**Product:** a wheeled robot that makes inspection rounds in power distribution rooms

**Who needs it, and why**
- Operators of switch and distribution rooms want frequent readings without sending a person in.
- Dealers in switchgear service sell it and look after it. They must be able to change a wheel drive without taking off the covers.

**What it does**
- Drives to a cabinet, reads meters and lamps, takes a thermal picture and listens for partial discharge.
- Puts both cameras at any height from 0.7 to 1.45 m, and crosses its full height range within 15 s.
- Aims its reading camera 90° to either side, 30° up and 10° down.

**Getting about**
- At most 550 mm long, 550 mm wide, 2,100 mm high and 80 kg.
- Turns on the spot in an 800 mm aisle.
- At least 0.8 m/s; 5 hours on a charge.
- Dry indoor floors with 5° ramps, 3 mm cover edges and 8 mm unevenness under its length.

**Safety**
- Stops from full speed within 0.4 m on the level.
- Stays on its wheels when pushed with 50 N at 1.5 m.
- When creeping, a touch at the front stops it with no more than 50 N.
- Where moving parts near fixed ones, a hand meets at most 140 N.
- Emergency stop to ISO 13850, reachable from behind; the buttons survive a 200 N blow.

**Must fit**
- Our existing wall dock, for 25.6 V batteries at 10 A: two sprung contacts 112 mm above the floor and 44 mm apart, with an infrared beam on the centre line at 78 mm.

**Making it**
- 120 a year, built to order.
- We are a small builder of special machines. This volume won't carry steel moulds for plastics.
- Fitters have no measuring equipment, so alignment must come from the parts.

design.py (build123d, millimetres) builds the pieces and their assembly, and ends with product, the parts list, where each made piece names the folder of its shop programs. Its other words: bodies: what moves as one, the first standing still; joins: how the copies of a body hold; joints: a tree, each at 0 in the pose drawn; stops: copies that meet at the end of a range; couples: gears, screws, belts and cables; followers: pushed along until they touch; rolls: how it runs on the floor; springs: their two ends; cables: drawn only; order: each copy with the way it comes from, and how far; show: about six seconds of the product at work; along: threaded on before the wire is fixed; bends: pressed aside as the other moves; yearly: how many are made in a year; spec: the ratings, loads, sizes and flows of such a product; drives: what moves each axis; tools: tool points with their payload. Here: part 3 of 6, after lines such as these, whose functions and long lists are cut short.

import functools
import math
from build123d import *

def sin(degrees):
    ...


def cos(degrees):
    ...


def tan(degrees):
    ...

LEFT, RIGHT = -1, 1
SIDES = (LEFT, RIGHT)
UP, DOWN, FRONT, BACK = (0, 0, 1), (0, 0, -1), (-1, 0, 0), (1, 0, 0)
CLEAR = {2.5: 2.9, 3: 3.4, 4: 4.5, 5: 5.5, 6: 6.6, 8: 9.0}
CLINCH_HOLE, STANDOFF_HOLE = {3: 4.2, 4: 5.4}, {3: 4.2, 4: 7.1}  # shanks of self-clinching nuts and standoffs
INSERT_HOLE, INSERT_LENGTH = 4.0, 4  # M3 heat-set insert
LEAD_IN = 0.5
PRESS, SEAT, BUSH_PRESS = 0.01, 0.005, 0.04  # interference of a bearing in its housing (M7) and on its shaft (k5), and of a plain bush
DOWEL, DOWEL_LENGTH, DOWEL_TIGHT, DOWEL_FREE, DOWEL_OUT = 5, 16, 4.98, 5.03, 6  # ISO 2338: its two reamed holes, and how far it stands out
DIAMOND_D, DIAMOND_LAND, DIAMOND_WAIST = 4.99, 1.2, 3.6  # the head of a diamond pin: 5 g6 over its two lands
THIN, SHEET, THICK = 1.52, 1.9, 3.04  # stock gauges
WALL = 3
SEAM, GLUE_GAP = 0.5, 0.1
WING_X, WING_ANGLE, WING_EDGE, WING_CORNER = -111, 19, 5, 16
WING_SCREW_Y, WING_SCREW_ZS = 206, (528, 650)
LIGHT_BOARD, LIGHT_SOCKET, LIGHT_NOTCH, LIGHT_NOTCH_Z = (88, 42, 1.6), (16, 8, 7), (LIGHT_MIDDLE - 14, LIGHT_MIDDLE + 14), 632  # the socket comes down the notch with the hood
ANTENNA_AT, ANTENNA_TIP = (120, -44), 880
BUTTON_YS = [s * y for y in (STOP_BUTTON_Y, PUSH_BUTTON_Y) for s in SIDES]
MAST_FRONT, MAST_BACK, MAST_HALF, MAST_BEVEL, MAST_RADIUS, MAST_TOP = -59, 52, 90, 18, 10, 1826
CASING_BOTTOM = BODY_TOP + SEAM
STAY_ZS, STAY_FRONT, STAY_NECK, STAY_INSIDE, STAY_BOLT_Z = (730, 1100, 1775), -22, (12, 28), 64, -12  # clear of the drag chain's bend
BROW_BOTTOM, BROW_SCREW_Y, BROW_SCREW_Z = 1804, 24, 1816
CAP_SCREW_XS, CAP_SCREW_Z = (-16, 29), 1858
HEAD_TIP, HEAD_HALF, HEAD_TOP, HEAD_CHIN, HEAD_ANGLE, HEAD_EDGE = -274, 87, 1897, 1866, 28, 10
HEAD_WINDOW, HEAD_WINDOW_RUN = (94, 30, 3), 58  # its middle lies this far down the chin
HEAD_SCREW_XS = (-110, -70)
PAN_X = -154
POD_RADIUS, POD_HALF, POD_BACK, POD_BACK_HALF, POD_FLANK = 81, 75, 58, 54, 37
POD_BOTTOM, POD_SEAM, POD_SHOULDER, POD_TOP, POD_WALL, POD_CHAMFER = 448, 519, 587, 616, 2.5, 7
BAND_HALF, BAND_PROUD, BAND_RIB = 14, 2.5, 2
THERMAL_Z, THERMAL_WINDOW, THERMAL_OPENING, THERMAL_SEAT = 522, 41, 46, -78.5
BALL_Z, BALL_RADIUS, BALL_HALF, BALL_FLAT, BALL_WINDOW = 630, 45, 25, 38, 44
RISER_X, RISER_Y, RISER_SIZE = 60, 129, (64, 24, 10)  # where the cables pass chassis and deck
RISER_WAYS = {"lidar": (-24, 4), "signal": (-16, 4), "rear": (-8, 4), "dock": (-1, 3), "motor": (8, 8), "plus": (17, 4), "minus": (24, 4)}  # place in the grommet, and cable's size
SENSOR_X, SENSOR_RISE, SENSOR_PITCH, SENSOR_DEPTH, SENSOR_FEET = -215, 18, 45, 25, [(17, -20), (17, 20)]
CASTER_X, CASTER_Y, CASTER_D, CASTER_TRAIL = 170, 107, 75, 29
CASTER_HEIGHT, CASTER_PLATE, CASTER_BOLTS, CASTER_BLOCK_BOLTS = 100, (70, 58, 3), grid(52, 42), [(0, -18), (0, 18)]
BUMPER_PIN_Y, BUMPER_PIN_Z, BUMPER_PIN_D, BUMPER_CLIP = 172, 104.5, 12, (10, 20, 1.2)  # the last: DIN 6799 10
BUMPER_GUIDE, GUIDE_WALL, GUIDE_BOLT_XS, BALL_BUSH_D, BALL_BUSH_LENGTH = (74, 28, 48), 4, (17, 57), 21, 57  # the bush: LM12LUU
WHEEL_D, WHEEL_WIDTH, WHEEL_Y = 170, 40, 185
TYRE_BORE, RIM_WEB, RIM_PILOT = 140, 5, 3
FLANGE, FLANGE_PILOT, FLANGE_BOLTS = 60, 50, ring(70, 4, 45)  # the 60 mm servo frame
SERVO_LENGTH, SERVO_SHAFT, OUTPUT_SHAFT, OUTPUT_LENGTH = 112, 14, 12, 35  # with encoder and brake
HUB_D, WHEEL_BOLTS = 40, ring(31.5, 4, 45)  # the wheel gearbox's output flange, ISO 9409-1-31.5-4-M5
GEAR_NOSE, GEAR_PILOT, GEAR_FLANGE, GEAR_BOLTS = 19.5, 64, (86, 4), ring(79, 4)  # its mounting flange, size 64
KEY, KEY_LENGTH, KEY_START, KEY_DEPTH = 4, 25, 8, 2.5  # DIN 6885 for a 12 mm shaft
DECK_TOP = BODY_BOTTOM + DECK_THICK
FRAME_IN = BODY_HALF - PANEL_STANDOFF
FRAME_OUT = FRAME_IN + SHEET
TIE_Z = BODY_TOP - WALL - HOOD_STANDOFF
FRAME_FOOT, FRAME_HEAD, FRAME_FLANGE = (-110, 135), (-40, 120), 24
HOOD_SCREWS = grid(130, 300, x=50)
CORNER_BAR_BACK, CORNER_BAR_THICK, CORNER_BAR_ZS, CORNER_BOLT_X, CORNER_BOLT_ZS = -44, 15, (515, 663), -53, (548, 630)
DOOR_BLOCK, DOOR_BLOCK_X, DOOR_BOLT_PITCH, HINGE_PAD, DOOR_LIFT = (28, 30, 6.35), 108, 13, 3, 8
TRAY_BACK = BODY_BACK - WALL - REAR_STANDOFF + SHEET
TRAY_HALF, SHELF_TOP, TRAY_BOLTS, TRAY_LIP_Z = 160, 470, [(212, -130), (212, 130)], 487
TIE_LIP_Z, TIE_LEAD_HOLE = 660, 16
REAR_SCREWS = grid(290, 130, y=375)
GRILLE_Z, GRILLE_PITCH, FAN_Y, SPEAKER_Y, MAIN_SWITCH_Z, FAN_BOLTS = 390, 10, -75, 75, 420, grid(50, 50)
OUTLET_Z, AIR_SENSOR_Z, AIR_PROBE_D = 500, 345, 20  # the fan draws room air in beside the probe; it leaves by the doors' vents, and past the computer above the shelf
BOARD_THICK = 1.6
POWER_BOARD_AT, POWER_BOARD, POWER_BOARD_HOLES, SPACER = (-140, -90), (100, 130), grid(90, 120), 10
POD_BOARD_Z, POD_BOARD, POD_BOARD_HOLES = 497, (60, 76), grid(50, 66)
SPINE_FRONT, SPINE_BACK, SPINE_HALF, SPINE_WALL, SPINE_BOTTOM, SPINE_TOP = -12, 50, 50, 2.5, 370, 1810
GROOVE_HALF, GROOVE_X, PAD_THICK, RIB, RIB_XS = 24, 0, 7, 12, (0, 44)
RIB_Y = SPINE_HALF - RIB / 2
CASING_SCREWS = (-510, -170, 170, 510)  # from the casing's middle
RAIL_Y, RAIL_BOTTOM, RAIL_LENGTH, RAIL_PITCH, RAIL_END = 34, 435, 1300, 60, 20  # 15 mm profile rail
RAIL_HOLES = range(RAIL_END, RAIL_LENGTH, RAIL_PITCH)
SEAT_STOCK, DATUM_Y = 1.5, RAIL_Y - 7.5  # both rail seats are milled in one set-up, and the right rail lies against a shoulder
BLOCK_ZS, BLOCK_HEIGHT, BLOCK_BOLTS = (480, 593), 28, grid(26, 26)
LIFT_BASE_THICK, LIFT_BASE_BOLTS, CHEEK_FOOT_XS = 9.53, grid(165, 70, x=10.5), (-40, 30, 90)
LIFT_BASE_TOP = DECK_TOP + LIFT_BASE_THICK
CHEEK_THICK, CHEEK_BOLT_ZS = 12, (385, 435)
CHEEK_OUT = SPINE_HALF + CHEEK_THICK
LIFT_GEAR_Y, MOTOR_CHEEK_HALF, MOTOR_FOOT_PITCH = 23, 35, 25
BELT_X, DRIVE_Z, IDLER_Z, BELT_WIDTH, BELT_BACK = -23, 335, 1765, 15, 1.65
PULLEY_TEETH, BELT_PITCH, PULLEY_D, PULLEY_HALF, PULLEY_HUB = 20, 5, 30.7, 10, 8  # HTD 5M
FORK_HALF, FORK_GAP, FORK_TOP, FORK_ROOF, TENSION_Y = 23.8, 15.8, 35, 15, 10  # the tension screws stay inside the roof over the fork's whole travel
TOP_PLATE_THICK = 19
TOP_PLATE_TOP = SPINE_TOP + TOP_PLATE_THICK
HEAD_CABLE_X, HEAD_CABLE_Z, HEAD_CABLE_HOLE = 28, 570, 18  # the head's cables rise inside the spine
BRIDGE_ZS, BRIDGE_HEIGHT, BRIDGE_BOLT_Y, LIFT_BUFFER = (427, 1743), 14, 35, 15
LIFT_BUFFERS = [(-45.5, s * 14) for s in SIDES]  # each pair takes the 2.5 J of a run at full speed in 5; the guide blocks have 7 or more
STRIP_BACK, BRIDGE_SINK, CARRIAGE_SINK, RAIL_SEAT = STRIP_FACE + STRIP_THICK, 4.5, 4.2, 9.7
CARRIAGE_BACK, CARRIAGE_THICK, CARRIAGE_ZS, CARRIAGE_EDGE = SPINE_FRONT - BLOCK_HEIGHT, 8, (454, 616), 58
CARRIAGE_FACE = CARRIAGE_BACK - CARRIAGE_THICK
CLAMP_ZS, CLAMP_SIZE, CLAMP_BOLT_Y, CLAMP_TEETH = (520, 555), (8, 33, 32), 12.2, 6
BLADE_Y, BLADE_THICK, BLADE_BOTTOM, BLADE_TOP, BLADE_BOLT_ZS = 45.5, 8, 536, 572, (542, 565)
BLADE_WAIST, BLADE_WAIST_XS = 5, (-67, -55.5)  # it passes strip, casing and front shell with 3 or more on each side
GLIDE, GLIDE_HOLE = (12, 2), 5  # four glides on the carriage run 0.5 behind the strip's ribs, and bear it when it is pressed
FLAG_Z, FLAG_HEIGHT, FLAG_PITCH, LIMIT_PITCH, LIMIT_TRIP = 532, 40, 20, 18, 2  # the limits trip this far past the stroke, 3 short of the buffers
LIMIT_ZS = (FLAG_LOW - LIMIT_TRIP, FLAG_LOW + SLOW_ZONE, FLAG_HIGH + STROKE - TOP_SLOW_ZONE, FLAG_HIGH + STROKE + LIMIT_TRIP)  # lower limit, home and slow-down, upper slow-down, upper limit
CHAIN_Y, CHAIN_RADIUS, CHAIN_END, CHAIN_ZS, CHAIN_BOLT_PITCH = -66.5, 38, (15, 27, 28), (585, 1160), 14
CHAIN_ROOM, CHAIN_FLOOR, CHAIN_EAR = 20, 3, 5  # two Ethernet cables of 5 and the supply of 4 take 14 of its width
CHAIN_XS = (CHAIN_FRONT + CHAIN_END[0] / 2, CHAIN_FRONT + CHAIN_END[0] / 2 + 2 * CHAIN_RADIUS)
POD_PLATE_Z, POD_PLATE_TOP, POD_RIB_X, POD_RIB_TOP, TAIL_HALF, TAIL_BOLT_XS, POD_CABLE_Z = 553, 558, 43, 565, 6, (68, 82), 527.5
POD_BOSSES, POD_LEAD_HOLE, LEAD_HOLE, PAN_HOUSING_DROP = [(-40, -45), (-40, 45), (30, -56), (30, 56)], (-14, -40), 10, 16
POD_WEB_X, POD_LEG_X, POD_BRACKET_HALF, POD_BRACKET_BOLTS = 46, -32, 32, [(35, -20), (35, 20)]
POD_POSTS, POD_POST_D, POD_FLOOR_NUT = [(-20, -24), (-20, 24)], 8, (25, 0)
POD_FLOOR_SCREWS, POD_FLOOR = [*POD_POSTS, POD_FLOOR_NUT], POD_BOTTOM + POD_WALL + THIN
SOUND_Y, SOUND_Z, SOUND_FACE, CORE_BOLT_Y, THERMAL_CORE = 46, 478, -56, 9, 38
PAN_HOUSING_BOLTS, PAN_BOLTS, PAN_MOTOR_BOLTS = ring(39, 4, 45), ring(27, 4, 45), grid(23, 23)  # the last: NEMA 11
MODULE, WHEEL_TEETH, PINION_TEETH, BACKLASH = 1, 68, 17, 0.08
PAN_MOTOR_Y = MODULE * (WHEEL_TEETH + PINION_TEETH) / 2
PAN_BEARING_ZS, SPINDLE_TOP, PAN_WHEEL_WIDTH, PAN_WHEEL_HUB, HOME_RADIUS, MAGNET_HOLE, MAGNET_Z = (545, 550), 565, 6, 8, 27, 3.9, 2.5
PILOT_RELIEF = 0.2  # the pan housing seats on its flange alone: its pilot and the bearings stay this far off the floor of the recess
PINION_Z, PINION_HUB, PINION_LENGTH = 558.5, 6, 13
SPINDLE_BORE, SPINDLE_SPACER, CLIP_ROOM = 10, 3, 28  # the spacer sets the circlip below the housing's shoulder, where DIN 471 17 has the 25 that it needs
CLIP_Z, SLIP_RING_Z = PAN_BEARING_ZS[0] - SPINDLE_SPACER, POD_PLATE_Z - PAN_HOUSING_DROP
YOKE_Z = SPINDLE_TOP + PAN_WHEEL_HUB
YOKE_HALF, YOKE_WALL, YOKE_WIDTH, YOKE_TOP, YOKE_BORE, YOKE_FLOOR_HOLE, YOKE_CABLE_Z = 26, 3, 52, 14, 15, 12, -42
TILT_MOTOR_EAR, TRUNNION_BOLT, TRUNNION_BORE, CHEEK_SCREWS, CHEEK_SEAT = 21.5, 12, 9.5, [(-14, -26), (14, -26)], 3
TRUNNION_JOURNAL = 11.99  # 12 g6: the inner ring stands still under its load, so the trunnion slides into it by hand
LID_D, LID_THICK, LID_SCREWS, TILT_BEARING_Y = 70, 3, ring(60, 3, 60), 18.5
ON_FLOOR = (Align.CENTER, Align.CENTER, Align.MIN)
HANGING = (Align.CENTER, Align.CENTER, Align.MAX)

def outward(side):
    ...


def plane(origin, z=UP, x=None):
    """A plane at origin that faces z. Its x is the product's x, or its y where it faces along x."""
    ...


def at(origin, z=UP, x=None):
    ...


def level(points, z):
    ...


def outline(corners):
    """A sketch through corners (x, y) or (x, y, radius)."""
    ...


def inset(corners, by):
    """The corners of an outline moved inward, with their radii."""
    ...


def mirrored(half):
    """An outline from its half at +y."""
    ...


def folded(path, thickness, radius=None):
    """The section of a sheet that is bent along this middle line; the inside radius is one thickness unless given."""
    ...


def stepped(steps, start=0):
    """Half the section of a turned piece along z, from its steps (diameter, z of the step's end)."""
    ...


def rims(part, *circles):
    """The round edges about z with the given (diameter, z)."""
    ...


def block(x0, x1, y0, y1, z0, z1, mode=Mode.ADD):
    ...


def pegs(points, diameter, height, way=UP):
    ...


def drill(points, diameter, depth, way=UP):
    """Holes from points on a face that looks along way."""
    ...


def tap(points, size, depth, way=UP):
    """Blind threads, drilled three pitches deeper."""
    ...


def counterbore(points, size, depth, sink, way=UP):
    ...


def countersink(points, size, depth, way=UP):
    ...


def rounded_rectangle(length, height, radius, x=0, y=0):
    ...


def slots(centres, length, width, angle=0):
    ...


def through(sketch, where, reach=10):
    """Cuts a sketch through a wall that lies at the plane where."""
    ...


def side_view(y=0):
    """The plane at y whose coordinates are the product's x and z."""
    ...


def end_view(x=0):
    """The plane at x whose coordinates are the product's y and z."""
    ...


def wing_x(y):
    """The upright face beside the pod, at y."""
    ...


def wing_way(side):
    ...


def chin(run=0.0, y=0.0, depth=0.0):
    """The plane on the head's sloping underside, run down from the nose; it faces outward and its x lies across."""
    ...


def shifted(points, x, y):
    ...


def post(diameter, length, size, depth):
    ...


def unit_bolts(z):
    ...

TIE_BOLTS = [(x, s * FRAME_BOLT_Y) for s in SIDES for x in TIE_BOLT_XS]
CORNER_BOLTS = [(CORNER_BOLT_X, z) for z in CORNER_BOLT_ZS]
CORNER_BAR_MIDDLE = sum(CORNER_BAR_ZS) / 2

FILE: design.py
def corner_bar_section():
    inner = FRAME_IN - CORNER_BAR_THICK
    return outline([(wing_x(inner) + WALL / cos(WING_ANGLE), inner), (CORNER_BAR_BACK, inner), (CORNER_BAR_BACK, FRAME_IN), (wing_x(FRAME_IN) + WALL / cos(WING_ANGLE), FRAME_IN)])


def make_corner_bar():
    """Takes the front shell's screws; the left one is the right one upside down."""
    way = Vector(wing_way(RIGHT))
    with BuildPart() as part:
        extrude(corner_bar_section(), amount=CORNER_BAR_ZS[1] - CORNER_BAR_MIDDLE, both=True)
        tap([Vector(wing_x(WING_SCREW_Y), WING_SCREW_Y, z - CORNER_BAR_MIDDLE) - way * WALL for z in WING_SCREW_ZS], 4, 11, way)
        drill([(x, FRAME_IN, z - CORNER_BAR_MIDDLE) for x, z in CORNER_BOLTS], 4, CORNER_BAR_THICK, outward(RIGHT))
    return part.part


def make_tie_plate():
    """Joins the side frames and braces the spine."""
    notch, lip, edge, (front, back) = SPINE_BACK + 2 * SHEET, SPINE_BACK + SHEET / 2, FRAME_IN - 3, LIGHT_NOTCH
    light = [(front, edge, 3), (front, FRAME_OUT - FRAME_FLANGE, 4), (back, FRAME_OUT - FRAME_FLANGE, 4), (back, edge, 3)]
    with BuildPart() as part:
        extrude(Plane.XY.offset(TIE_Z) * outline(mirrored([(notch, MAST_HALF + 4, 5), (FRAME_HEAD[0], MAST_HALF + 4, 5), (FRAME_HEAD[0], edge, 5), *light, (138, edge, 12)])), amount=SHEET)
        extrude(side_view() * folded([(notch + 5, TIE_Z + SHEET / 2), (lip, TIE_Z + SHEET / 2), (lip, TIE_LIP_Z - 9)], SHEET), amount=SPINE_HALF + 2, both=True)
        drill(level(TIE_BOLTS, TIE_Z + SHEET), CLEAR[4], SHEET)
        drill(level(HOOD_SCREWS, TIE_Z + SHEET), STANDOFF_HOLE[4], SHEET)
        drill(level([ANTENNA_AT], TIE_Z + SHEET), TIE_LEAD_HOLE, SHEET)
        drill([(SPINE_BACK, s * RIB_Y, TIE_LIP_Z) for s in SIDES], CLEAR[5], SHEET, FRONT)
    return part.part


VENT_BOLTS = shifted(FAN_BOLTS, FAN_Y, GRILLE_Z) + shifted(FAN_BOLTS, SPEAKER_Y, GRILLE_Z) + shifted(FAN_BOLTS, 0, AIR_SENSOR_Z)


def make_electronics_tray():
    """A rear wall that stands on the deck, and a shelf that reaches forward to the spine."""
    foot, wall, shelf, lip = DECK_TOP + SHEET / 2, TRAY_BACK - SHEET / 2, SHELF_TOP - SHEET / 2, SPINE_BACK + SHEET / 2
    with BuildPart() as part:
        extrude(side_view() * folded([(TRAY_BOLTS[0][0] - 9, foot), (wall, foot), (wall, shelf), (SPINE_BACK + 2 * SHEET, shelf)], SHEET), amount=TRAY_HALF, both=True)
        extrude(side_view() * folded([(lip + 10, shelf), (lip, shelf), (lip, TRAY_LIP_Z + 9)], SHEET), amount=SPINE_HALF + 2, both=True)
        drill(level(TRAY_BOLTS, DECK_TOP + SHEET), CLEAR[5], SHEET)
        drill(level(TRAY_BOLTS, SHELF_TOP), 11, SHEET)
        drill(level(unit_bolts(SHELF_TOP), SHELF_TOP), CLINCH_HOLE[4], SHEET)
        drill([(SPINE_BACK, s * RIB_Y, TRAY_LIP_Z) for s in SIDES], CLEAR[5], SHEET, FRONT)
        for points, diameter in ((REAR_SCREWS, STANDOFF_HOLE[4]), (VENT_BOLTS, CLEAR[4]), ([(FAN_Y, GRILLE_Z), (SPEAKER_Y, GRILLE_Z)], 56), ([(0, MAIN_SWITCH_Z), (0, AIR_SENSOR_Z)], 22.3)):
            drill([(TRAY_BACK, y, z) for y, z in points], diameter, SHEET, BACK)
    return part.part


def make_button_rail():
    """A channel behind the hood that takes a blow on either stop button; z = 0 is the hood's inside."""
    half = 25 - SHEET / 2
    with BuildPart() as part:
        extrude(side_view() * folded([(-half, -12), (-half, -SHEET / 2), (half, -SHEET / 2), (half, -12)], SHEET), amount=170, both=True)
        drill([(0, y, 0) for y in BUTTON_YS], 22.3, SHEET)
    return part.part


DOOR_BOLTS = [(k * DOOR_BOLT_PITCH / 2, 0) for k in (-1, 1)]


def make_door_block():
    """Bonded inside a door. Its screws hang in the hinge's keyholes and are tightened with the door open, so the door comes off, and then its panel."""
    length, width, thick = DOOR_BLOCK
    with BuildPart() as part:
        extrude(rounded_rectangle(length, width, 2), amount=thick)
        drill(level(DOOR_BOLTS, thick), 4, thick)
    return part.part


def bare_board(size, holes):
    with BuildPart() as part:
        extrude(rounded_rectangle(*size, 3), amount=BOARD_THICK)
        drill(level(holes, BOARD_THICK), 3.2, BOARD_THICK)
    return part.part


def make_power_board():
    return bare_board(POWER_BOARD, POWER_BOARD_HOLES)


def make_pod_board():
    return bare_board(POD_BOARD, POD_BOARD_HOLES)


# ---------------------------------------------------------------- lift
MOTOR_FOOT_XS = [BELT_X + k * MOTOR_FOOT_PITCH for k in (-1, 0, 1)]
CHEEK_FEET = [(x, s * (SPINE_HALF + CHEEK_THICK / 2)) for s in SIDES for x in CHEEK_FOOT_XS] + [(x, LIFT_GEAR_Y - CHEEK_THICK / 2) for x in MOTOR_FOOT_XS]
CHEEK_BOLTS = [(x, z) for x in RIB_XS for z in CHEEK_BOLT_ZS]
SPINE_END_BOLTS = [(x, s * RIB_Y) for x in RIB_XS for s in SIDES]
TENSION_BOLTS = [(BELT_X, s * TENSION_Y) for s in SIDES]
CASING_MIDDLE = (CASING_BOTTOM + MAST_TOP) / 2
STAY_BOLTS = {s: [(x, s * SPINE_HALF, z + s * STAY_BOLT_Z) for z in STAY_ZS for x in RIB_XS] for s in SIDES}
LIMIT_BOLT_ZS = [z + k * LIMIT_PITCH / 2 for z in LIMIT_ZS for k in (-1, 1)]


def chain_bolts(z):
    return [z + k * CHAIN_BOLT_PITCH / 2 for k in (-1, 1)]


def make_lift_base():
    (x0, _), (x1, _) = LIFT_BASE_BOLTS[0], LIFT_BASE_BOLTS[-1]
    with BuildPart() as part:
        extrude(rounded_rectangle(x1 - x0 + 24, 2 * CHEEK_OUT + 8, 6, x=(x0 + x1) / 2), amount=LIFT_BASE_THICK)
        drill(level(LIFT_BASE_BOLTS, LIFT_BASE_THICK), CLEAR[6], LIFT_BASE_THICK)
        countersink(level(CHEEK_FEET, 0), 5, LIFT_BASE_THICK, DOWN)
    return part.part


def make_spine_cheek():
    """A gusset between lift base and spine, with x and y as the product's x and z. Its window passes the gearbox on the right, and the driver on the left."""
    front, back, top = BELT_X - 43, CHEEK_FOOT_XS[-1] + 14, CHEEK_BOLT_ZS[1] + 14
    corners = [(front, LIFT_BASE_TOP), (back, LIFT_BASE_TOP), (back, LIFT_BASE_TOP + 25, 10), (SPINE_BACK + 5, top, 8), (SPINE_FRONT, top, 4), (SPINE_FRONT, DRIVE_Z + 50, 10), (front, DRIVE_Z + 42, 8)]
    with BuildPart() as part:
        extrude(outline(corners), amount=CHEEK_THICK)
        through(rounded_rectangle(FLANGE + 3, FLANGE + 3, 7, BELT_X, DRIVE_Z), Plane.XY, CHEEK_THICK)
        drill([(SPINE_BACK, DRIVE_Z, CHEEK_THICK)], 46, CHEEK_THICK)
        drill(level(CHEEK_BOLTS, CHEEK_THICK), CLEAR[5], CHEEK_THICK)
        tap([(x, LIFT_BASE_TOP, CHEEK_THICK / 2) for x in CHEEK_FOOT_XS], 5, 12, outward(LEFT))
    return part.part


def lead_in(point, diameter, way=UP):
    with Locations(at(point, way)):
        Cone(diameter / 2, diameter / 2 + LEAD_IN, LEAD_IN, align=HANGING, mode=Mode.SUBTRACT)


def make_motor_cheek():
    """Stands beside the belt and centres the gearbox, whose own shaft carries the pulley."""
    front, back, top = BELT_X - MOTOR_CHEEK_HALF, BELT_X + MOTOR_CHEEK_HALF, SPINE_BOTTOM - 2
    with BuildPart() as part:
        extrude(outline([(front, LIFT_BASE_TOP), (back, LIFT_BASE_TOP), (back, top, 5), (front, top, 5)]), amount=CHEEK_THICK)
        drill([(BELT_X, DRIVE_Z, 0)], FLANGE_PILOT, CHEEK_THICK, DOWN)
        lead_in((BELT_X, DRIVE_Z, 0), FLANGE_PILOT, DOWN)
        drill(level(shifted(FLANGE_BOLTS, BELT_X, DRIVE_Z), CHEEK_THICK), CLEAR[5], CHEEK_THICK)
        tap([(x, LIFT_BASE_TOP, CHEEK_THICK / 2) for x in MOTOR_FOOT_XS], 5, 12, outward(LEFT))
    return part.part


def keyseat(middle, length):
    extrude(plane((OUTPUT_SHAFT / 2 - KEY_DEPTH, 0, middle), BACK, UP) * slots([(0, 0)], length, KEY), amount=KEY, mode=Mode.SUBTRACT)


def spine_section():
    """As extruded: two rail pads with their stock beside a groove for the belt, and a solid rib in each corner for screws."""
    pad, rib, wall, back = SPINE_FRONT + PAD_THICK, SPINE_HALF - RIB, SPINE_HALF - SPINE_WALL, SPINE_BACK - SPINE_WALL
    front_rib, back_rib = RIB_XS[0] + RIB / 2, RIB_XS[1] - RIB / 2
    with BuildSketch() as sketch:
        add(outline(mirrored([(GROOVE_X, GROOVE_HALF, 0.5), (SPINE_FRONT - SEAT_STOCK, GROOVE_HALF, 1), (SPINE_FRONT - SEAT_STOCK, SPINE_HALF, 1), (SPINE_BACK, SPINE_HALF, 1)])))
        add(outline(mirrored([(GROOVE_X + SPINE_WALL, GROOVE_HALF + SPINE_WALL, 2), (pad, GROOVE_HALF + SPINE_WALL, 2), (pad, rib, 2), (front_rib, rib, 2), (front_rib, wall, 2),
                              (back_rib, wall, 2), (back_rib, rib, 2), (back, rib, 2)])), mode=Mode.SUBTRACT)
    return sketch.sketch


RAIL_SEATS = [(-SPINE_HALF - 2, 2 - GROOVE_HALF), (DATUM_Y, SPINE_HALF + 2)]


def make_spine():
    rail_bolts = [(SPINE_FRONT, s * RAIL_Y, RAIL_BOTTOM + z) for s in SIDES for z in RAIL_HOLES]
    with BuildPart() as part:
        extrude(Plane.XY.offset(SPINE_BOTTOM) * spine_section(), amount=SPINE_TOP - SPINE_BOTTOM)
        for y0, y1 in RAIL_SEATS:
            block(SPINE_FRONT - SEAT_STOCK, SPINE_FRONT, y0, y1, SPINE_BOTTOM, SPINE_TOP, Mode.SUBTRACT)
        drill(rail_bolts + [(SPINE_FRONT, s * BRIDGE_BOLT_Y, z) for s in SIDES for z in BRIDGE_ZS], 4, PAD_THICK, FRONT)
        for side in SIDES:
            drill([(x, side * SPINE_HALF, z) for x, z in CHEEK_BOLTS], 5, RIB, outward(side))
            drill(STAY_BOLTS[side], 4, RIB, outward(side))
        drill([(RIB_XS[0], SPINE_HALF, z) for z in LIMIT_BOLT_ZS], 3, RIB, outward(RIGHT))
        drill([(RIB_XS[0], -SPINE_HALF, z) for z in chain_bolts(CHAIN_ZS[1])], 4, RIB, outward(LEFT))
        drill([(SPINE_BACK, s * RIB_Y, z) for s in SIDES for z in (TRAY_LIP_Z, TIE_LIP_Z)], 5, RIB, BACK)
        drill([(SPINE_BACK, s * RIB_Y, CASING_MIDDLE + z) for s in SIDES for z in CASING_SCREWS], 4, RIB, BACK)
        drill([(SPINE_BACK, 0, HEAD_CABLE_Z)], HEAD_CABLE_HOLE, SPINE_WALL, BACK)
        tap(level(SPINE_END_BOLTS, SPINE_TOP), 5, 12)
    return part.part


def make_stop_bridge():
    """Spans the belt beyond each end of the rails, and carries two buffers."""
    half, inner = BRIDGE_BOLT_Y + 9, DATUM_Y + 2
    with BuildPart() as part:
        extrude(outline(mirrored([(STRIP_BACK, half, 2), (SPINE_FRONT, half), (SPINE_FRONT, inner), (CARRIAGE_BACK - 2, inner, 7)])), amount=BRIDGE_HEIGHT / 2, both=True)
        counterbore([(STRIP_BACK, s * BRIDGE_BOLT_Y, 0) for s in SIDES], 4, SPINE_FRONT - STRIP_BACK, BRIDGE_SINK, FRONT)
        drill([(STRIP_BACK, s * BROW_SCREW_Y, 0) for s in SIDES], 4, SPINE_FRONT - STRIP_BACK, FRONT)
        drill(level(LIFT_BUFFERS, BRIDGE_HEIGHT / 2), 4, BRIDGE_HEIGHT)
    return part.part


def make_idler_fork():
    """About the idler's axis. It slides in the spine's groove, drawn up by two screws."""
    back = GROOVE_X - BELT_X
    with BuildPart() as part:
        block(-18, back, -FORK_HALF, FORK_HALF, -18, FORK_TOP)
        block(-18, back, -FORK_GAP, FORK_GAP, -18, FORK_TOP - FORK_ROOF, Mode.SUBTRACT)
        chamfer([e for e in part.edges().filter_by(Axis.Z).group_by(Axis.X)[-1] if abs(e.center().Y) > FORK_GAP + 1], 1)
        drill([(0, FORK_HALF, 0)], 26 - PRESS, 2 * FORK_HALF, outward(RIGHT))  # seats of two 6000
        drill([(0, s * TENSION_Y, FORK_TOP) for s in SIDES], 5, FORK_ROOF)
    return part.part


def make_idler_shaft(diameter=10 + SEAT):
    with BuildPart() as part:
        Cylinder(diameter / 2, 2 * FORK_HALF)
        chamfer(part.edges().filter_by(GeomType.CIRCLE), LEAD_IN)
    return part.part


def make_top_plate():
    with BuildPart() as part:
        extrude(outline(mirrored([(STRIP_BACK, SPINE_HALF + 2, 3), (SPINE_BACK - 1, SPINE_HALF + 2, 3)])), amount=TOP_PLATE_THICK)
        through(rounded_rectangle(40, 56, 8, x=18), Plane.XY, TOP_PLATE_THICK)
        drill(level(SPINE_END_BOLTS + TENSION_BOLTS, TOP_PLATE_THICK), CLEAR[5], TOP_PLATE_THICK)
        tap([(STRIP_BACK, s * BROW_SCREW_Y, BROW_SCREW_Z - SPINE_TOP) for s in SIDES], 4, 11, FRONT)
    return part.part


BLOCK_SCREWS = [p for s in SIDES for z in BLOCK_ZS for p in shifted(BLOCK_BOLTS, s * RAIL_Y, z)]
CLAMP_SCREWS = [(s * CLAMP_BOLT_Y, z) for z in CLAMP_ZS for s in SIDES]
BLADE_SCREWS = [(s * BLADE_Y, z) for s in SIDES for z in BLADE_BOLT_ZS]
GLIDES = [(s * BROW_SCREW_Y, z) for s in SIDES for z in BLOCK_ZS]
CHAIN_REBATE = (CHAIN_Y + CHAIN_END[1] / 2 + 1, CHAIN_ZS[0] - CHAIN_END[2] / 2 - 8)  # its inner corner, as (y, z)


def make_carriage():
    """x = 0 is its back; a rebated ear on the left carries the drag chain, and a notch passes the pod's cables."""
    (low, high), edge, ear = CARRIAGE_ZS, CARRIAGE_EDGE, CHAIN_Y - 7
    notch, (y, z) = (POD_CABLE_Z - 12, BLADE_BOTTOM), CHAIN_REBATE
    corners = [(-edge, low, 3), (edge, low, 3), (edge, high, 3), (ear, high, 3), (ear, CHAIN_ZS[0] - 15, 3), (-edge, CHAIN_ZS[0] - 15, 7),
               (-edge, notch[1], 2), (7 - BLADE_Y, notch[1], 7), (7 - BLADE_Y, notch[0], 7), (-edge, notch[0], 2)]
    with BuildPart() as part:
        extrude(end_view() * outline(corners), amount=CARRIAGE_THICK, dir=FRONT)
        extrude(end_view() * outline([(y, z, 7), (y, high), (ear, high), (ear, z)]), amount=CARRIAGE_THICK - CHAIN_EAR, dir=FRONT, mode=Mode.SUBTRACT)
        counterbore([(-CARRIAGE_THICK, y, z) for y, z in BLOCK_SCREWS + CLAMP_SCREWS], 4, CARRIAGE_THICK, CARRIAGE_SINK, FRONT)
        drill([(0, CHAIN_Y, z) for z in chain_bolts(CHAIN_ZS[0])], 3, CARRIAGE_THICK, BACK)
        drill([(0, y, z) for y, z in GLIDES], GLIDE_HOLE, CARRIAGE_THICK, BACK)
        counterbore([(0, y, z) for y, z in BLADE_SCREWS], 4, CARRIAGE_THICK, CARRIAGE_SINK, BACK)
        tap([(-CARRIAGE_THICK / 2, edge, FLAG_Z + k * FLAG_PITCH / 2) for k in (-1, 1)], 3, 6, outward(RIGHT))
    return part.part

def make_fork_blade():
    """Its waist runs in the gap beside the strip; the pod's plate lies on its step."""
    tip, step = PAN_X + POD_BACK + BAND_PROUD + SEAM, PAN_X + TAIL_BOLT_XS[1] + 8
    with BuildPart() as part:
        extrude(side_view() * outline([(CARRIAGE_FACE, BLADE_BOTTOM), (CARRIAGE_FACE, BLADE_TOP), (step, BLADE_TOP, 3), (step, POD_PLATE_Z), (tip, POD_PLATE_Z), (tip, BLADE_BOTTOM, 3)]), amount=BLADE_THICK / 2, both=True)
        for side in SIDES:
            block(*BLADE_WAIST_XS, side * BLADE_WAIST / 2, side * BLADE_THICK, BLADE_BOTTOM, BLADE_TOP, Mode.SUBTRACT)
        tap([(CARRIAGE_FACE, 0, z) for z in BLADE_BOLT_ZS], 4, CARRIAGE_FACE - BLADE_WAIST_XS[1], BACK)
        tap([(PAN_X + x, 0, POD_PLATE_Z) for x in TAIL_BOLT_XS], 4, 10)
    return part.part


CLAMP_GROOVES = [(k - (CLAMP_TEETH - 1) / 2) * BELT_PITCH for k in range(CLAMP_TEETH)]


def make_belt_clamp():
    """Its grooves take the teeth of the belt's end."""
    thick, width, length = CLAMP_SIZE
    with BuildPart() as part:
        Box(length, width, thick, align=HANGING)
        block(-length, length, -BELT_WIDTH / 2 - 0.3, BELT_WIDTH / 2 + 0.3, -BELT_BACK, 0, Mode.SUBTRACT)
        extrude(slots([(x, 0) for x in CLAMP_GROOVES], BELT_WIDTH + 0.6, 3.3, 90), amount=-BELT_BACK - 2.2, mode=Mode.SUBTRACT)
        drill([(0, s * CLAMP_BOLT_Y, 0) for s in SIDES], 4, thick)
    return part.part


def make_limit_flag():
    with BuildPart() as part:
        extrude(rounded_rectangle(RIB_XS[0] + 8 - CARRIAGE_FACE, FLAG_HEIGHT, 2, x=(RIB_XS[0] + 8 + CARRIAGE_FACE) / 2), amount=THIN)
        drill([(CARRIAGE_FACE + CARRIAGE_THICK / 2, k * FLAG_PITCH / 2, THIN) for k in (-1, 1)], CLEAR[3], THIN)
    return part.part


CHAIN_SEAT = CHAIN_XS[1] - CHAIN_END[0] / 2


def make_chain_bracket():
    """It stands between the chain's legs, under its bend."""
    leg, foot = CHAIN_SEAT - THIN / 2, -SPINE_HALF - THIN / 2
    with BuildPart() as part:
        extrude(folded([(leg, CHAIN_Y - 9), (leg, foot), (RIB_XS[0] - 7, foot)], THIN), amount=CHAIN_END[2] / 2, both=True)
        drill([(CHAIN_SEAT, CHAIN_Y, z) for z in chain_bolts(0)], CLINCH_HOLE[3], THIN, BACK)
        drill([(RIB_XS[0], -SPINE_HALF, z) for z in chain_bolts(0)], CLEAR[4], THIN, outward(RIGHT))
    return part.part


HEAD_CAMERA = chin(HEAD_WINDOW_RUN, depth=WALL + SEAM + SENSOR_DEPTH)
HEAD_FLANGE = HEAD_HALF - WALL


def make_head_bracket():
    """A channel on the top plate, with a tongue that holds the camera over the head's window."""
    floor, side, radius = TOP_PLATE_TOP + SHEET / 2, HEAD_FLANGE - SHEET / 2, 3 * SHEET
    tab = HEAD_CAMERA.offset(-SHEET / 2).origin
    knee, front, back = tab.X + (tab.Z - floor) / tan(HEAD_ANGLE), HEAD_SCREW_XS[0] - 11, CAP_SCREW_XS[1] + 11
    with BuildPart() as part:
        extrude(end_view(front) * folded([(-side, CAP_SCREW_Z + 10), (-side, floor), (side, floor), (side, CAP_SCREW_Z + 10)], SHEET, radius), amount=back - front, dir=BACK)
        extrude(side_view() * folded([(SPINE_BACK - 1, floor), (knee, floor), (tab.X - 12 * cos(HEAD_ANGLE), tab.Z + 12 * sin(HEAD_ANGLE))], SHEET, radius), amount=SPINE_HALF + 2, both=True)
        drill(level(SPINE_END_BOLTS + TENSION_BOLTS, TOP_PLATE_TOP + SHEET), CLEAR[5], SHEET)
        drill([(HEAD_CABLE_X, 0, TOP_PLATE_TOP + SHEET)], HEAD_CABLE_HOLE, SHEET)
        drill([HEAD_CAMERA.from_local_coords((s * SENSOR_PITCH / 2, 0, 1)) for s in SIDES], CLEAR[3], SHEET + 2, HEAD_CAMERA.z_dir)
        for s in SIDES:
            drill([(x, s * HEAD_FLANGE, CAP_SCREW_Z) for x in HEAD_SCREW_XS + CAP_SCREW_XS], CLINCH_HOLE[4], SHEET, outward(s))
    return part.part


# ---------------------------------------------------------------- inside the pod, about the pan axis
TAIL_BOLTS = [(x, s * BLADE_Y) for s in SIDES for x in TAIL_BOLT_XS]
CORE_BOLTS, SOUND_BOLTS = ([(y + s * CORE_BOLT_Y, z) for s in SIDES] for y, z in ((0, THERMAL_Z), (SOUND_Y, SOUND_Z)))
PAN_SEAT_TOP = PAN_BEARING_ZS[1] + 5
PAN_RECESS = PAN_SEAT_TOP - POD_PLATE_Z + PILOT_RELIEF


def make_pod_plate():
    """Carries the whole pod; its two tails lie on the fork, and a rib along its back joins them."""
    thick, back, end = POD_RIB_TOP - POD_PLATE_Z, POD_BACK - 7, TAIL_BOLT_XS[1] + 5.5
    half = [(-50, 52, 8), (-20, 64, 8), (38, 64, 4), (back, BLADE_Y + TAIL_HALF, 7), (end, BLADE_Y + TAIL_HALF, 2), (end, BLADE_Y - TAIL_HALF, 2), (back, BLADE_Y - TAIL_HALF, 7)]
    with BuildPart() as part:
        extrude(outline(mirrored(half)), amount=thick)
        block(-POD_RADIUS, POD_RIB_X, -POD_HALF, POD_HALF, POD_PLATE_TOP - POD_PLATE_Z, thick, Mode.SUBTRACT)
        drill([(0, 0, 0)], 30, PAN_RECESS, DOWN)
        drill([(0, 0, 0)], 23, thick, DOWN)
        drill([(0, PAN_MOTOR_Y, 0)], 22, thick, DOWN)
        for points, diameter in ((PAN_HOUSING_BOLTS, 3), (shifted(PAN_MOTOR_BOLTS, 0, PAN_MOTOR_Y), CLEAR[2.5]), (POD_BOSSES + POD_BRACKET_BOLTS + POD_POSTS, CLEAR[3]), (TAIL_BOLTS, CLEAR[4]), ([POD_LEAD_HOLE], LEAD_HOLE)):
            drill(level(points, thick), diameter, thick)
    return part.part


def make_pod_post():
    """Ties the front of the bracket's floor and the lower shell to the plate."""
    return post(POD_POST_D, POD_PLATE_Z - POD_FLOOR, 3, 8)


def make_pan_housing():
    """z = 0 is the underside of the pod's plate; the slip ring is centred in its lower end."""
    seat, top = PAN_BEARING_ZS[0] - POD_PLATE_Z, PAN_SEAT_TOP - POD_PLATE_Z
    with BuildPart() as part:
        revolve(stepped([(46, 0), (29.97, top)], -PAN_HOUSING_DROP), Axis.Z)
        revolve(stepped([(CLIP_ROOM, seat - 2), (24, seat), (26 - PRESS, top)], -PAN_HOUSING_DROP), Axis.Z, mode=Mode.SUBTRACT)  # seat of two 6803
        chamfer(rims(part, (26 - PRESS, top), (29.97, top), (CLIP_ROOM, -PAN_HOUSING_DROP)), 0.3)
        drill(level(PAN_HOUSING_BOLTS, 0), CLEAR[3], PAN_HOUSING_DROP)
    return part.part


def make_pan_spindle():
    """z = 0 is the face of its flange."""
    groove, shoulder, journal = CLIP_Z - SPINDLE_TOP, PAN_SEAT_TOP - SPINDLE_TOP, 17 + SEAT
    with BuildPart() as part:
        revolve(stepped([(journal, groove - 1.1), (16.2, groove), (journal, shoulder), (19.5, -5), (36, 0), (15.96, 5)], groove - 3.5), Axis.Z)  # groove for DIN 471 17
        drill([(0, 0, 5)], SPINDLE_BORE, 8.5 - groove)
        chamfer(rims(part, (journal, groove - 3.5), (15.96, 5), (SPINDLE_BORE, 5), (SPINDLE_BORE, groove - 3.5)), LEAD_IN)
        drill(level(PAN_BOLTS, 0), 3, 5)
    return part.part


def spur_gear(teeth):
    """Involute teeth at 20 degrees, one of them on +x."""
    pitch = MODULE * teeth / 2
    base, tip, root = pitch * cos(20), pitch + MODULE, pitch - 1.25 * MODULE

    def flank(radius, side):
        pressure = math.acos(min(base / radius, 1))
        half = (math.pi * MODULE / 2 - BACKLASH) / (2 * pitch) + tan(20) - math.radians(20) - math.tan(pressure) + pressure
        return radius * math.cos(half), side * radius * math.sin(half)

    start = max(base, root)
    with BuildSketch() as tooth:
        with BuildLine():
            for side in (-1, 1):
                ThreePointArc(*[flank(r, side) for r in (start, (start + tip) / 2, tip)])
            RadiusArc(flank(tip, -1), flank(tip, 1), -tip)
            Polyline(flank(start, 1), flank(root - MODULE, 1), flank(root - MODULE, -1), flank(start, -1))
        make_face()
    with BuildSketch() as sketch:
        Circle(root)
        with PolarLocations(0, teeth):
            add(tooth.sketch)
    return sketch.sketch


def make_pan_wheel():
    with BuildPart() as part:
        extrude(spur_gear(WHEEL_TEETH), amount=PAN_WHEEL_WIDTH)
        pegs([(0, 0, 0)], 36, PAN_WHEEL_HUB)
        drill([(0, 0, 0)], 16, PAN_WHEEL_HUB, DOWN)
        drill(level(PAN_BOLTS, 0), CLEAR[3], PAN_WHEEL_HUB, DOWN)
        drill([(HOME_RADIUS, 0, PAN_WHEEL_WIDTH)], MAGNET_HOLE, PAN_WHEEL_WIDTH - MAGNET_Z)
        with Locations((HOME_RADIUS, 0, MAGNET_Z)):
            Cone(0, MAGNET_HOLE / 2, 0.3 * MAGNET_HOLE, align=HANGING, mode=Mode.SUBTRACT)
    return part.part


def make_pan_pinion():
    with BuildPart() as part:
        pegs([(0, 0, 0)], 13, PINION_HUB)
        extrude(Plane.XY.offset(PINION_HUB) * spur_gear(PINION_TEETH), amount=PINION_LENGTH - PINION_HUB)
        drill([(0, 0, 0)], 5, PINION_LENGTH, DOWN)
        drill([(6.5, 0, PINION_HUB / 2)], 3, 6.5, BACK)
    return part.part


def make_pod_bracket():
    """Hangs from the plate by its web and two posts: the board on its web, the lower shell under its floor, two sensors on its front leg."""
    top, floor = POD_PLATE_Z - THIN / 2, POD_BOTTOM + POD_WALL + THIN / 2
    with BuildPart() as part:
        extrude(side_view() * folded([(POD_BRACKET_BOLTS[0][0] - 8, top), (POD_WEB_X, top), (POD_WEB_X, floor), (POD_LEG_X + 1.5 * THIN, floor)], THIN), amount=POD_BRACKET_HALF, both=True)
        extrude(side_view() * folded([(POD_LEG_X + 10, floor), (POD_LEG_X, floor), (POD_LEG_X, THERMAL_Z + 10)], THIN), amount=16, both=True)
        extrude(end_view(POD_LEG_X) * rounded_rectangle(SOUND_Y + 14, 24, 3, (SOUND_Y + 14) / 2, SOUND_Z), amount=THIN / 2, both=True)
        drill(level(POD_BRACKET_BOLTS, POD_PLATE_Z) + level([POD_FLOOR_NUT], POD_FLOOR), CLINCH_HOLE[3], THIN)
        drill(level(POD_POSTS, POD_FLOOR), CLEAR[3], THIN)
        drill([(POD_WEB_X + THIN / 2, y, POD_BOARD_Z + z) for y, z in POD_BOARD_HOLES], STANDOFF_HOLE[3], THIN, BACK)
        for x, points, diameter in ((POD_LEG_X, CORE_BOLTS + SOUND_BOLTS, CLEAR[3]), (POD_WEB_X, CORE_BOLTS, 7)):  # the driver passes through the web
            drill([(x + THIN / 2, y, z) for y, z in points], diameter, THIN, BACK)
    return part.part


YOKE_OUT, YOKE_FLOOR = YOKE_HALF + YOKE_WALL, YOKE_Z - BALL_Z


def make_yoke():
    """About the middle of the ball: the tilt motor on the leg at +y, the trunnion on the other."""
    leg, floor = YOKE_HALF + YOKE_WALL / 2, YOKE_FLOOR + YOKE_WALL / 2
    with BuildPart() as part:
        extrude(end_view() * folded([(-leg, YOKE_TOP), (-leg, floor), (leg, floor), (leg, YOKE_TOP)], YOKE_WALL), amount=YOKE_WIDTH / 2, both=True)
        drill([(0, 0, YOKE_FLOOR)], YOKE_FLOOR_HOLE, YOKE_WALL, DOWN)
        drill(level(PAN_BOLTS, YOKE_FLOOR), CLEAR[3], YOKE_WALL, DOWN)
        for side, pitch in ((RIGHT, TILT_MOTOR_EAR), (LEFT, TRUNNION_BOLT)):
            drill([(0, side * YOKE_OUT, 0)], YOKE_BORE, YOKE_WALL, outward(side))
            drill([(0, side * YOKE_OUT, YOKE_CABLE_Z)], LEAD_HOLE, YOKE_WALL, outward(side))
            drill([(x, side * YOKE_OUT, z) for x, z in [(-pitch, 0), (pitch, 0), *CHEEK_SCREWS]], 3, YOKE_WALL, outward(side))
    return part.part


def make_trunnion():
    """The hollow pivot of the ball; z = 0 is the yoke's outer face."""
    end = TILT_BEARING_Y - YOKE_OUT
    with BuildPart() as part:
        revolve(stepped([(TRUNNION_JOURNAL, end + 5), (YOKE_BORE - 0.03, 0), (32, 2)], end), Axis.Z)
        drill([(0, 0, 2)], TRUNNION_BORE, 2 - end)
        chamfer(rims(part, (TRUNNION_JOURNAL, end), (TRUNNION_BORE, 2)), LEAD_IN)
        chamfer(rims(part, (YOKE_BORE - 0.03, end + 5)), 0.3)
        drill([(s * TRUNNION_BOLT, 0, 2) for s in SIDES], CLEAR[3], 2)
    return part.part


def make_ball_lid():
    """z = 0 is its outer face."""
    seat = TILT_BEARING_Y - BALL_HALF
    with BuildPart() as part:
        revolve(stepped([(27, -LID_THICK), (LID_D, 0)], seat - 1.5), Axis.Z)
        revolve(stepped([(19, seat), (21 - PRESS, 0)], seat - 1.5), Axis.Z, mode=Mode.SUBTRACT)  # seat of a 6801
        chamfer(rims(part, (21 - PRESS, 0)), LEAD_IN)
        countersink(level(LID_SCREWS, 0), 3, LID_THICK)
    return part.part


# ---------------------------------------------------------------- standard parts
HEADS = {"ISO4762": {2.5: (4.5, 2.5, 2), 3: (5.5, 3, 2.5), 4: (7, 4, 3), 5: (8.5, 5, 4), 6: (10, 6, 5), 8: (13, 8, 6)},
         "ISO7380": {3: (5.7, 1.65, 2), 4: (7.6, 2.2, 2.5), 5: (9.5, 2.75, 3), 6: (10.5, 3.3, 4)},
         "ISO10642": {3: (6.72, 1.86, 2), 4: (8.96, 2.48, 2.5), 5: (11.2, 3.1, 3), 6: (13.44, 3.72, 4)},
         "ISO4026": {3: (3, 0, 1.5), 4: (4, 0, 2)}}  # diameter, height, key
CAP, BUTTON, SUNK, GRUB = HEADS
BEARINGS = {6000: (10, 26, 8), 6803: (17, 26, 5), 6801: (12, 21, 5)}


def hexagon(across):
    with BuildSketch() as sketch:
        RegularPolygon(across / 2, 6, major_radius=False)
    return sketch.sketch


@functools.cache
def make_screw(standard, size, length):
    head, height, key = HEADS[standard][size]
    top = 0 if standard in (SUNK, GRUB) else height
    with BuildPart() as part:
        Cylinder(size / 2, length, align=HANGING)
        chamfer(part.edges().group_by(Axis.Z)[0], 0.11 * size)
        if standard == CAP:
            Cylinder(head / 2, height, align=ON_FLOOR)
        elif standard == SUNK:
            Cone(size / 2, head / 2, height, align=HANGING)
        elif standard == BUTTON:
            with BuildSketch(Plane.XZ):
                with BuildLine():
                    rim = Polyline((0.2 * head, height), (0, height), (0, 0), (head / 2, 0), (head / 2, 0.15 * height))
                    RadiusArc(rim @ 1, rim @ 0, -0.55 * head)
                make_face()
            revolve(axis=Axis.Z)
        extrude(Plane.XY.offset(top) * hexagon(key), amount=-0.6 * (height or size), mode=Mode.SUBTRACT)
    return part.part


def sleeve(steps, bore, start=0):
    with BuildPart() as part:
        revolve(stepped(steps, start), Axis.Z)
        drill([(0, 0, steps[-1][1])], bore, steps[-1][1] - start)
    return part.part


def make_nut(size, across, height):
    with BuildPart() as part:
        extrude(hexagon(across), amount=height)
        drill([(0, 0, height)], size, height)
    return part.part


def make_clinch_nut(size):
    return sleeve([(CLINCH_HOLE[size], 0), {3: (6.3, 1.5), 4: (7.9, 2)}[size]], size, -0.9)


def make_standoff(size, length):
    return sleeve([(STANDOFF_HOLE[size], length)], size)


def make_insert():
    return sleeve([(INSERT_HOLE, 0)], 3, -INSERT_LENGTH)


def make_bush(bore, flange, length):
    return sleeve([(bore + 2 + BUSH_PRESS, 0), (flange, 1)], bore, 1 - length)


def make_inner_ring(number):
    bore, outside, width = BEARINGS[number]
    return sleeve([(bore + 0.32 * (outside - bore), width)], bore)


def make_outer_ring(number):
    bore, outside, width = BEARINGS[number]
    race = 0.32 * (outside - bore)
    with BuildPart() as part:
        add(sleeve([(outside, width)], bore + race + 0.1))
        drill([(0, 0, width)], outside - race, 0.3)
        drill([(0, 0, 0)], outside - race, 0.3, DOWN)
    return part.part


def make_circlip(groove, outside, thickness, gap, lug=0):
    with BuildPart() as part:
        add(sleeve([(outside, thickness)], groove))
        if lug:
            pegs([((groove + lug) / 2 * cos(18), s * (groove + lug) / 2 * sin(18), 0) for s in SIDES], lug - 0.1, thickness)
        block(0, outside, -gap / 2, gap / 2, 0, thickness, Mode.SUBTRACT)
    return part.part


def make_key(length):
    """z = 0 is the floor of its seat, and it lies along x."""
    with BuildPart() as part:
        extrude(slots([(0, 0)], length, KEY), amount=KEY)
    return part.part


def make_disc(diameter, height):
    with BuildPart() as part:
        Cylinder(diameter / 2, height, align=ON_FLOOR)
    return part.part


def make_washer(bore, outside, thickness):
    return sleeve([(outside, thickness)], bore)


def make_cable_bush(hole, wall):
    """It snaps through a wall below z = 0."""
    return sleeve([(hole + 0.7, -wall), (hole, 0), (hole + 2, 0.8)], hole - 1.6, -wall - 1)


def make_grommet(wall):
    """Closes a riser below z = 0, and has a way of its own for each cable."""
    length, width, radius = RISER_SIZE
    with BuildPart() as part:
        for lip, z, height in ((0.5, -wall - 1, 1), (0, -wall, wall), (1, 0, 1)):
            extrude(Plane.XY.offset(z) * rounded_rectangle(length + 2 * lip, width + 2 * lip, radius + lip), amount=height)
        for x, diameter in RISER_WAYS.values():
            drill([(x, 0, 1)], diameter + 0.6, wall + 2)
    return part.part


def make_pad(length, width, thickness):
    with BuildPart() as part:
        Box(length, width, thickness, align=ON_FLOOR)
    return part.part


def make_buffer(diameter, height, stud):
    with BuildPart() as part:
        revolve(stepped([(4, 0), (diameter, height)], -stud), Axis.Z)
        fillet(rims(part, (diameter, height)), 1)
    return part.part


def make_dowel():
    with BuildPart() as part:
        Cylinder(DOWEL / 2, DOWEL_LENGTH, align=ON_FLOOR)
        chamfer(part.edges().filter_by(GeomType.CIRCLE), LEAD_IN)
    return part.part


def make_diamond_pin():
    """Its shank is pressed in like a dowel; its head is relieved to two lands, and leaves play along x."""
    shank, land, waist = DOWEL_LENGTH - DOWEL_OUT, DIAMOND_LAND / 2, DIAMOND_WAIST / 2
    edge = math.sqrt((DIAMOND_D / 2) ** 2 - land ** 2)
    with BuildSketch(Plane.XY.offset(shank)) as relief:
        Circle(DOWEL)
        add(outline(mirrored([(-waist, 0), (-land, edge), (0, edge + 1), (land, edge), (waist, 0)])), mode=Mode.SUBTRACT)
    with BuildPart() as part:
        revolve(stepped([(DOWEL, shank), (DIAMOND_D, DOWEL_LENGTH)]), Axis.Z)
        chamfer(rims(part, (DOWEL, 0), (DIAMOND_D, DOWEL_LENGTH)), LEAD_IN)
        extrude(relief.sketch, amount=DOWEL_OUT, mode=Mode.SUBTRACT)
    return part.part


def make_ball_bush():
    return sleeve([(BALL_BUSH_D, BALL_BUSH_LENGTH)], BUMPER_PIN_D + 0.04)


def make_glide():
    """Its stem is pushed into a hole below z = 0."""
    with BuildPart() as part:
        revolve(stepped([(GLIDE_HOLE + 0.1, 0), GLIDE], -6), Axis.Z)
        chamfer(rims(part, GLIDE), 1.5)
    return part.part


def make_spacer():
    with BuildPart() as part:
        extrude(hexagon(5.5), amount=SPACER)
        pegs([(0, 0, 0)], 3, 6, DOWN)
        drill([(0, 0, SPACER)], 3, 7)
    return part.part


# ---------------------------------------------------------------- bought drive parts
SERVO_SOCKET = (FLANGE / 2 + 8, 0, -SERVO_LENGTH + 28)


def make_servo_case():
    """Flange, stator, brake and encoder cap, from z = 0 backward."""
    with BuildPart() as part:
        extrude(rounded_rectangle(FLANGE, FLANGE, 7), amount=-7)
        for z0, z1, across in ((7, 52, FLANGE), (52, 54, FLANGE - 3), (54, SERVO_LENGTH - 18, FLANGE), (SERVO_LENGTH - 18, SERVO_LENGTH, FLANGE - 8)):
            with BuildSketch(Plane.XY.offset(-z0)):
                RegularPolygon(across / 2, 8, major_radius=False, rotation=22.5)
            extrude(amount=z0 - z1)
        pegs([(0, 0, 0)], FLANGE_PILOT, 3)
        pegs([(FLANGE / 2, 0, SERVO_SOCKET[2])], 16, 8, BACK)
        revolve(stepped([(12.1, -56), (32.6, -9), (SERVO_SHAFT + 0.1, 3)], 5 - SERVO_LENGTH), Axis.Z, mode=Mode.SUBTRACT)
        drill(level(FLANGE_BOLTS, 0), CLEAR[4], 7)
    return part.part


def make_servo_rotor():
    with BuildPart() as part:
        revolve(stepped([(12, -55.9), (32, -9.1), (SERVO_SHAFT, 25)], 6 - SERVO_LENGTH), Axis.Z)
        block(0, SERVO_SHAFT / 2 + 2, -2.5, 2.5, 7, 23)
    return part.part


def gearbox_body(length, front):
    """The ring gear's housing and the motor's adapter, behind z = front."""
    with BuildPart() as part:
        pegs([(0, 0, -length)], FLANGE - 2, length + front)
        extrude(Plane.XY.offset(-length) * rounded_rectangle(FLANGE, FLANGE, 7), amount=14)
        drill(level(FLANGE_BOLTS, -length), 4, 12, DOWN)
    return part.part


def gearbox_room(length, *mouth):
    return stepped([(FLANGE_PILOT, 3 - length), (20, 5 - length), (28.1, 28 - length), (12.1, -15.5), (44, -8), *mouth], -length)


def make_gearbox_case(length):
    with BuildPart() as part:
        add(gearbox_body(length, 0))
        extrude(rounded_rectangle(FLANGE, FLANGE, 7), amount=-10)
        pegs([(0, 0, 0)], FLANGE_PILOT, 3)
        revolve(gearbox_room(length, (17.1, -1), (36, 3)), Axis.Z, mode=Mode.SUBTRACT)
        drill(level(FLANGE_BOLTS, 0), 5, 10)
    return part.part


def make_flange_gearbox_case(length):
    """z = 0 is the face of the output flange."""
    across, thick = GEAR_FLANGE
    with BuildPart() as part:
        add(gearbox_body(length, -GEAR_NOSE))
        revolve(stepped([(across, -GEAR_NOSE), (GEAR_PILOT, 7 - GEAR_NOSE), (55, -4)], -GEAR_NOSE - thick), Axis.Z)
        revolve(gearbox_room(length, (HUB_D + 0.1, 0)), Axis.Z, mode=Mode.SUBTRACT)
        drill(level(GEAR_BOLTS, -GEAR_NOSE), CLEAR[4], thick)
    return part.part


def make_output_flange():
    """The planet carrier, which runs in the gearbox's own bearings and carries the wheel."""
    with BuildPart() as part:
        revolve(stepped([(43, -8.1), (HUB_D, 0)], -15.4), Axis.Z)
        chamfer(rims(part, (HUB_D, 0)), LEAD_IN)
        drill([(0, 0, 0)], 20, 4)
        drill(level(WHEEL_BOLTS, 0), 5, 8)
    return part.part


def make_gearbox_input(length):
    """The hub that takes the motor's shaft, with the sun gear."""
    with BuildPart() as part:
        revolve(stepped([(28, 27.9 - length), (12, -15.9)], 5.1 - length), Axis.Z)
        drill([(0, 0, -length)], SERVO_SHAFT, 26, DOWN)
        block(0, SERVO_SHAFT / 2 + 2.3, -2.5, 2.5, -length, 26 - length, Mode.SUBTRACT)
    return part.part


def make_gearbox_output():
    with BuildPart() as part:
        revolve(stepped([(43, -8.1), (17, 0), (OUTPUT_SHAFT, OUTPUT_LENGTH)], -15.4), Axis.Z)
        chamfer(rims(part, (OUTPUT_SHAFT, OUTPUT_LENGTH)), LEAD_IN)
        keyseat(KEY_START + KEY_LENGTH / 2, KEY_LENGTH)
    return part.part


def make_tyre():
    with BuildPart() as part:
        add(sleeve([(WHEEL_D, 0)], TYRE_BORE, -WHEEL_WIDTH))
        fillet(rims(part, (WHEEL_D, 0), (WHEEL_D, -WHEEL_WIDTH)), 9)
    return part.part


def make_caster_plate():
    length, width, thick = CASTER_PLATE
    with BuildPart() as part:
        extrude(Plane.XY.offset(CASTER_HEIGHT) * rounded_rectangle(length, width, 6), amount=-thick)
        revolve(stepped([(18, 84.9), (10, 91), (40, CASTER_HEIGHT - thick)], 82), Axis.Z)
        drill(level(CASTER_BOLTS, CASTER_HEIGHT), CLEAR[6], thick)
    return part.part


def make_caster_fork():
    axle = (-CASTER_TRAIL, CASTER_D / 2)
    with BuildPart() as part:
        extrude(side_view() * outline([(-16, 88), (14, 88), (14, 74, 6), (axle[0] + 3, axle[1] - 14, 8), (axle[0] - 13, axle[1] - 4, 8)]), amount=15.5, both=True)
        block(-CASTER_D, CASTER_D, -13, 13, 0, 85, Mode.SUBTRACT)
        pegs([(0, 0, 85)], 42, 5.9)
        drill([(0, 0, 91)], 10.1, 6)
        pegs([(axle[0], -15.5, axle[1])], 8, 31, outward(RIGHT))
    return part.part


def make_caster_wheel():
    with BuildPart() as part:
        revolve(stepped([(18, -10.5), (CASTER_D, 10.5), (18, 12.9)], -12.9), Axis.Z)
        fillet(rims(part, (CASTER_D, -10.5), (CASTER_D, 10.5)), 8)
        drill([(0, 0, 13)], 8.1, 26)
    return part.part


def rail_section(grow=0.0):
    return outline(inset(mirrored([(0, 7.5), (7.5, 7.5), (9, 5.5), (11, 5.5), (12.5, 7.5), (15, 7.5)]), -grow))


def make_rail():
    """It lies along z and rises along x."""
    with BuildPart() as part:
        extrude(rail_section(), amount=RAIL_LENGTH)
        drill([(15, 0, z) for z in RAIL_HOLES], CLEAR[4], 15, BACK)
        drill([(15, 0, z) for z in RAIL_HOLES], 7.5, 15 - RAIL_SEAT, BACK)
    return part.part
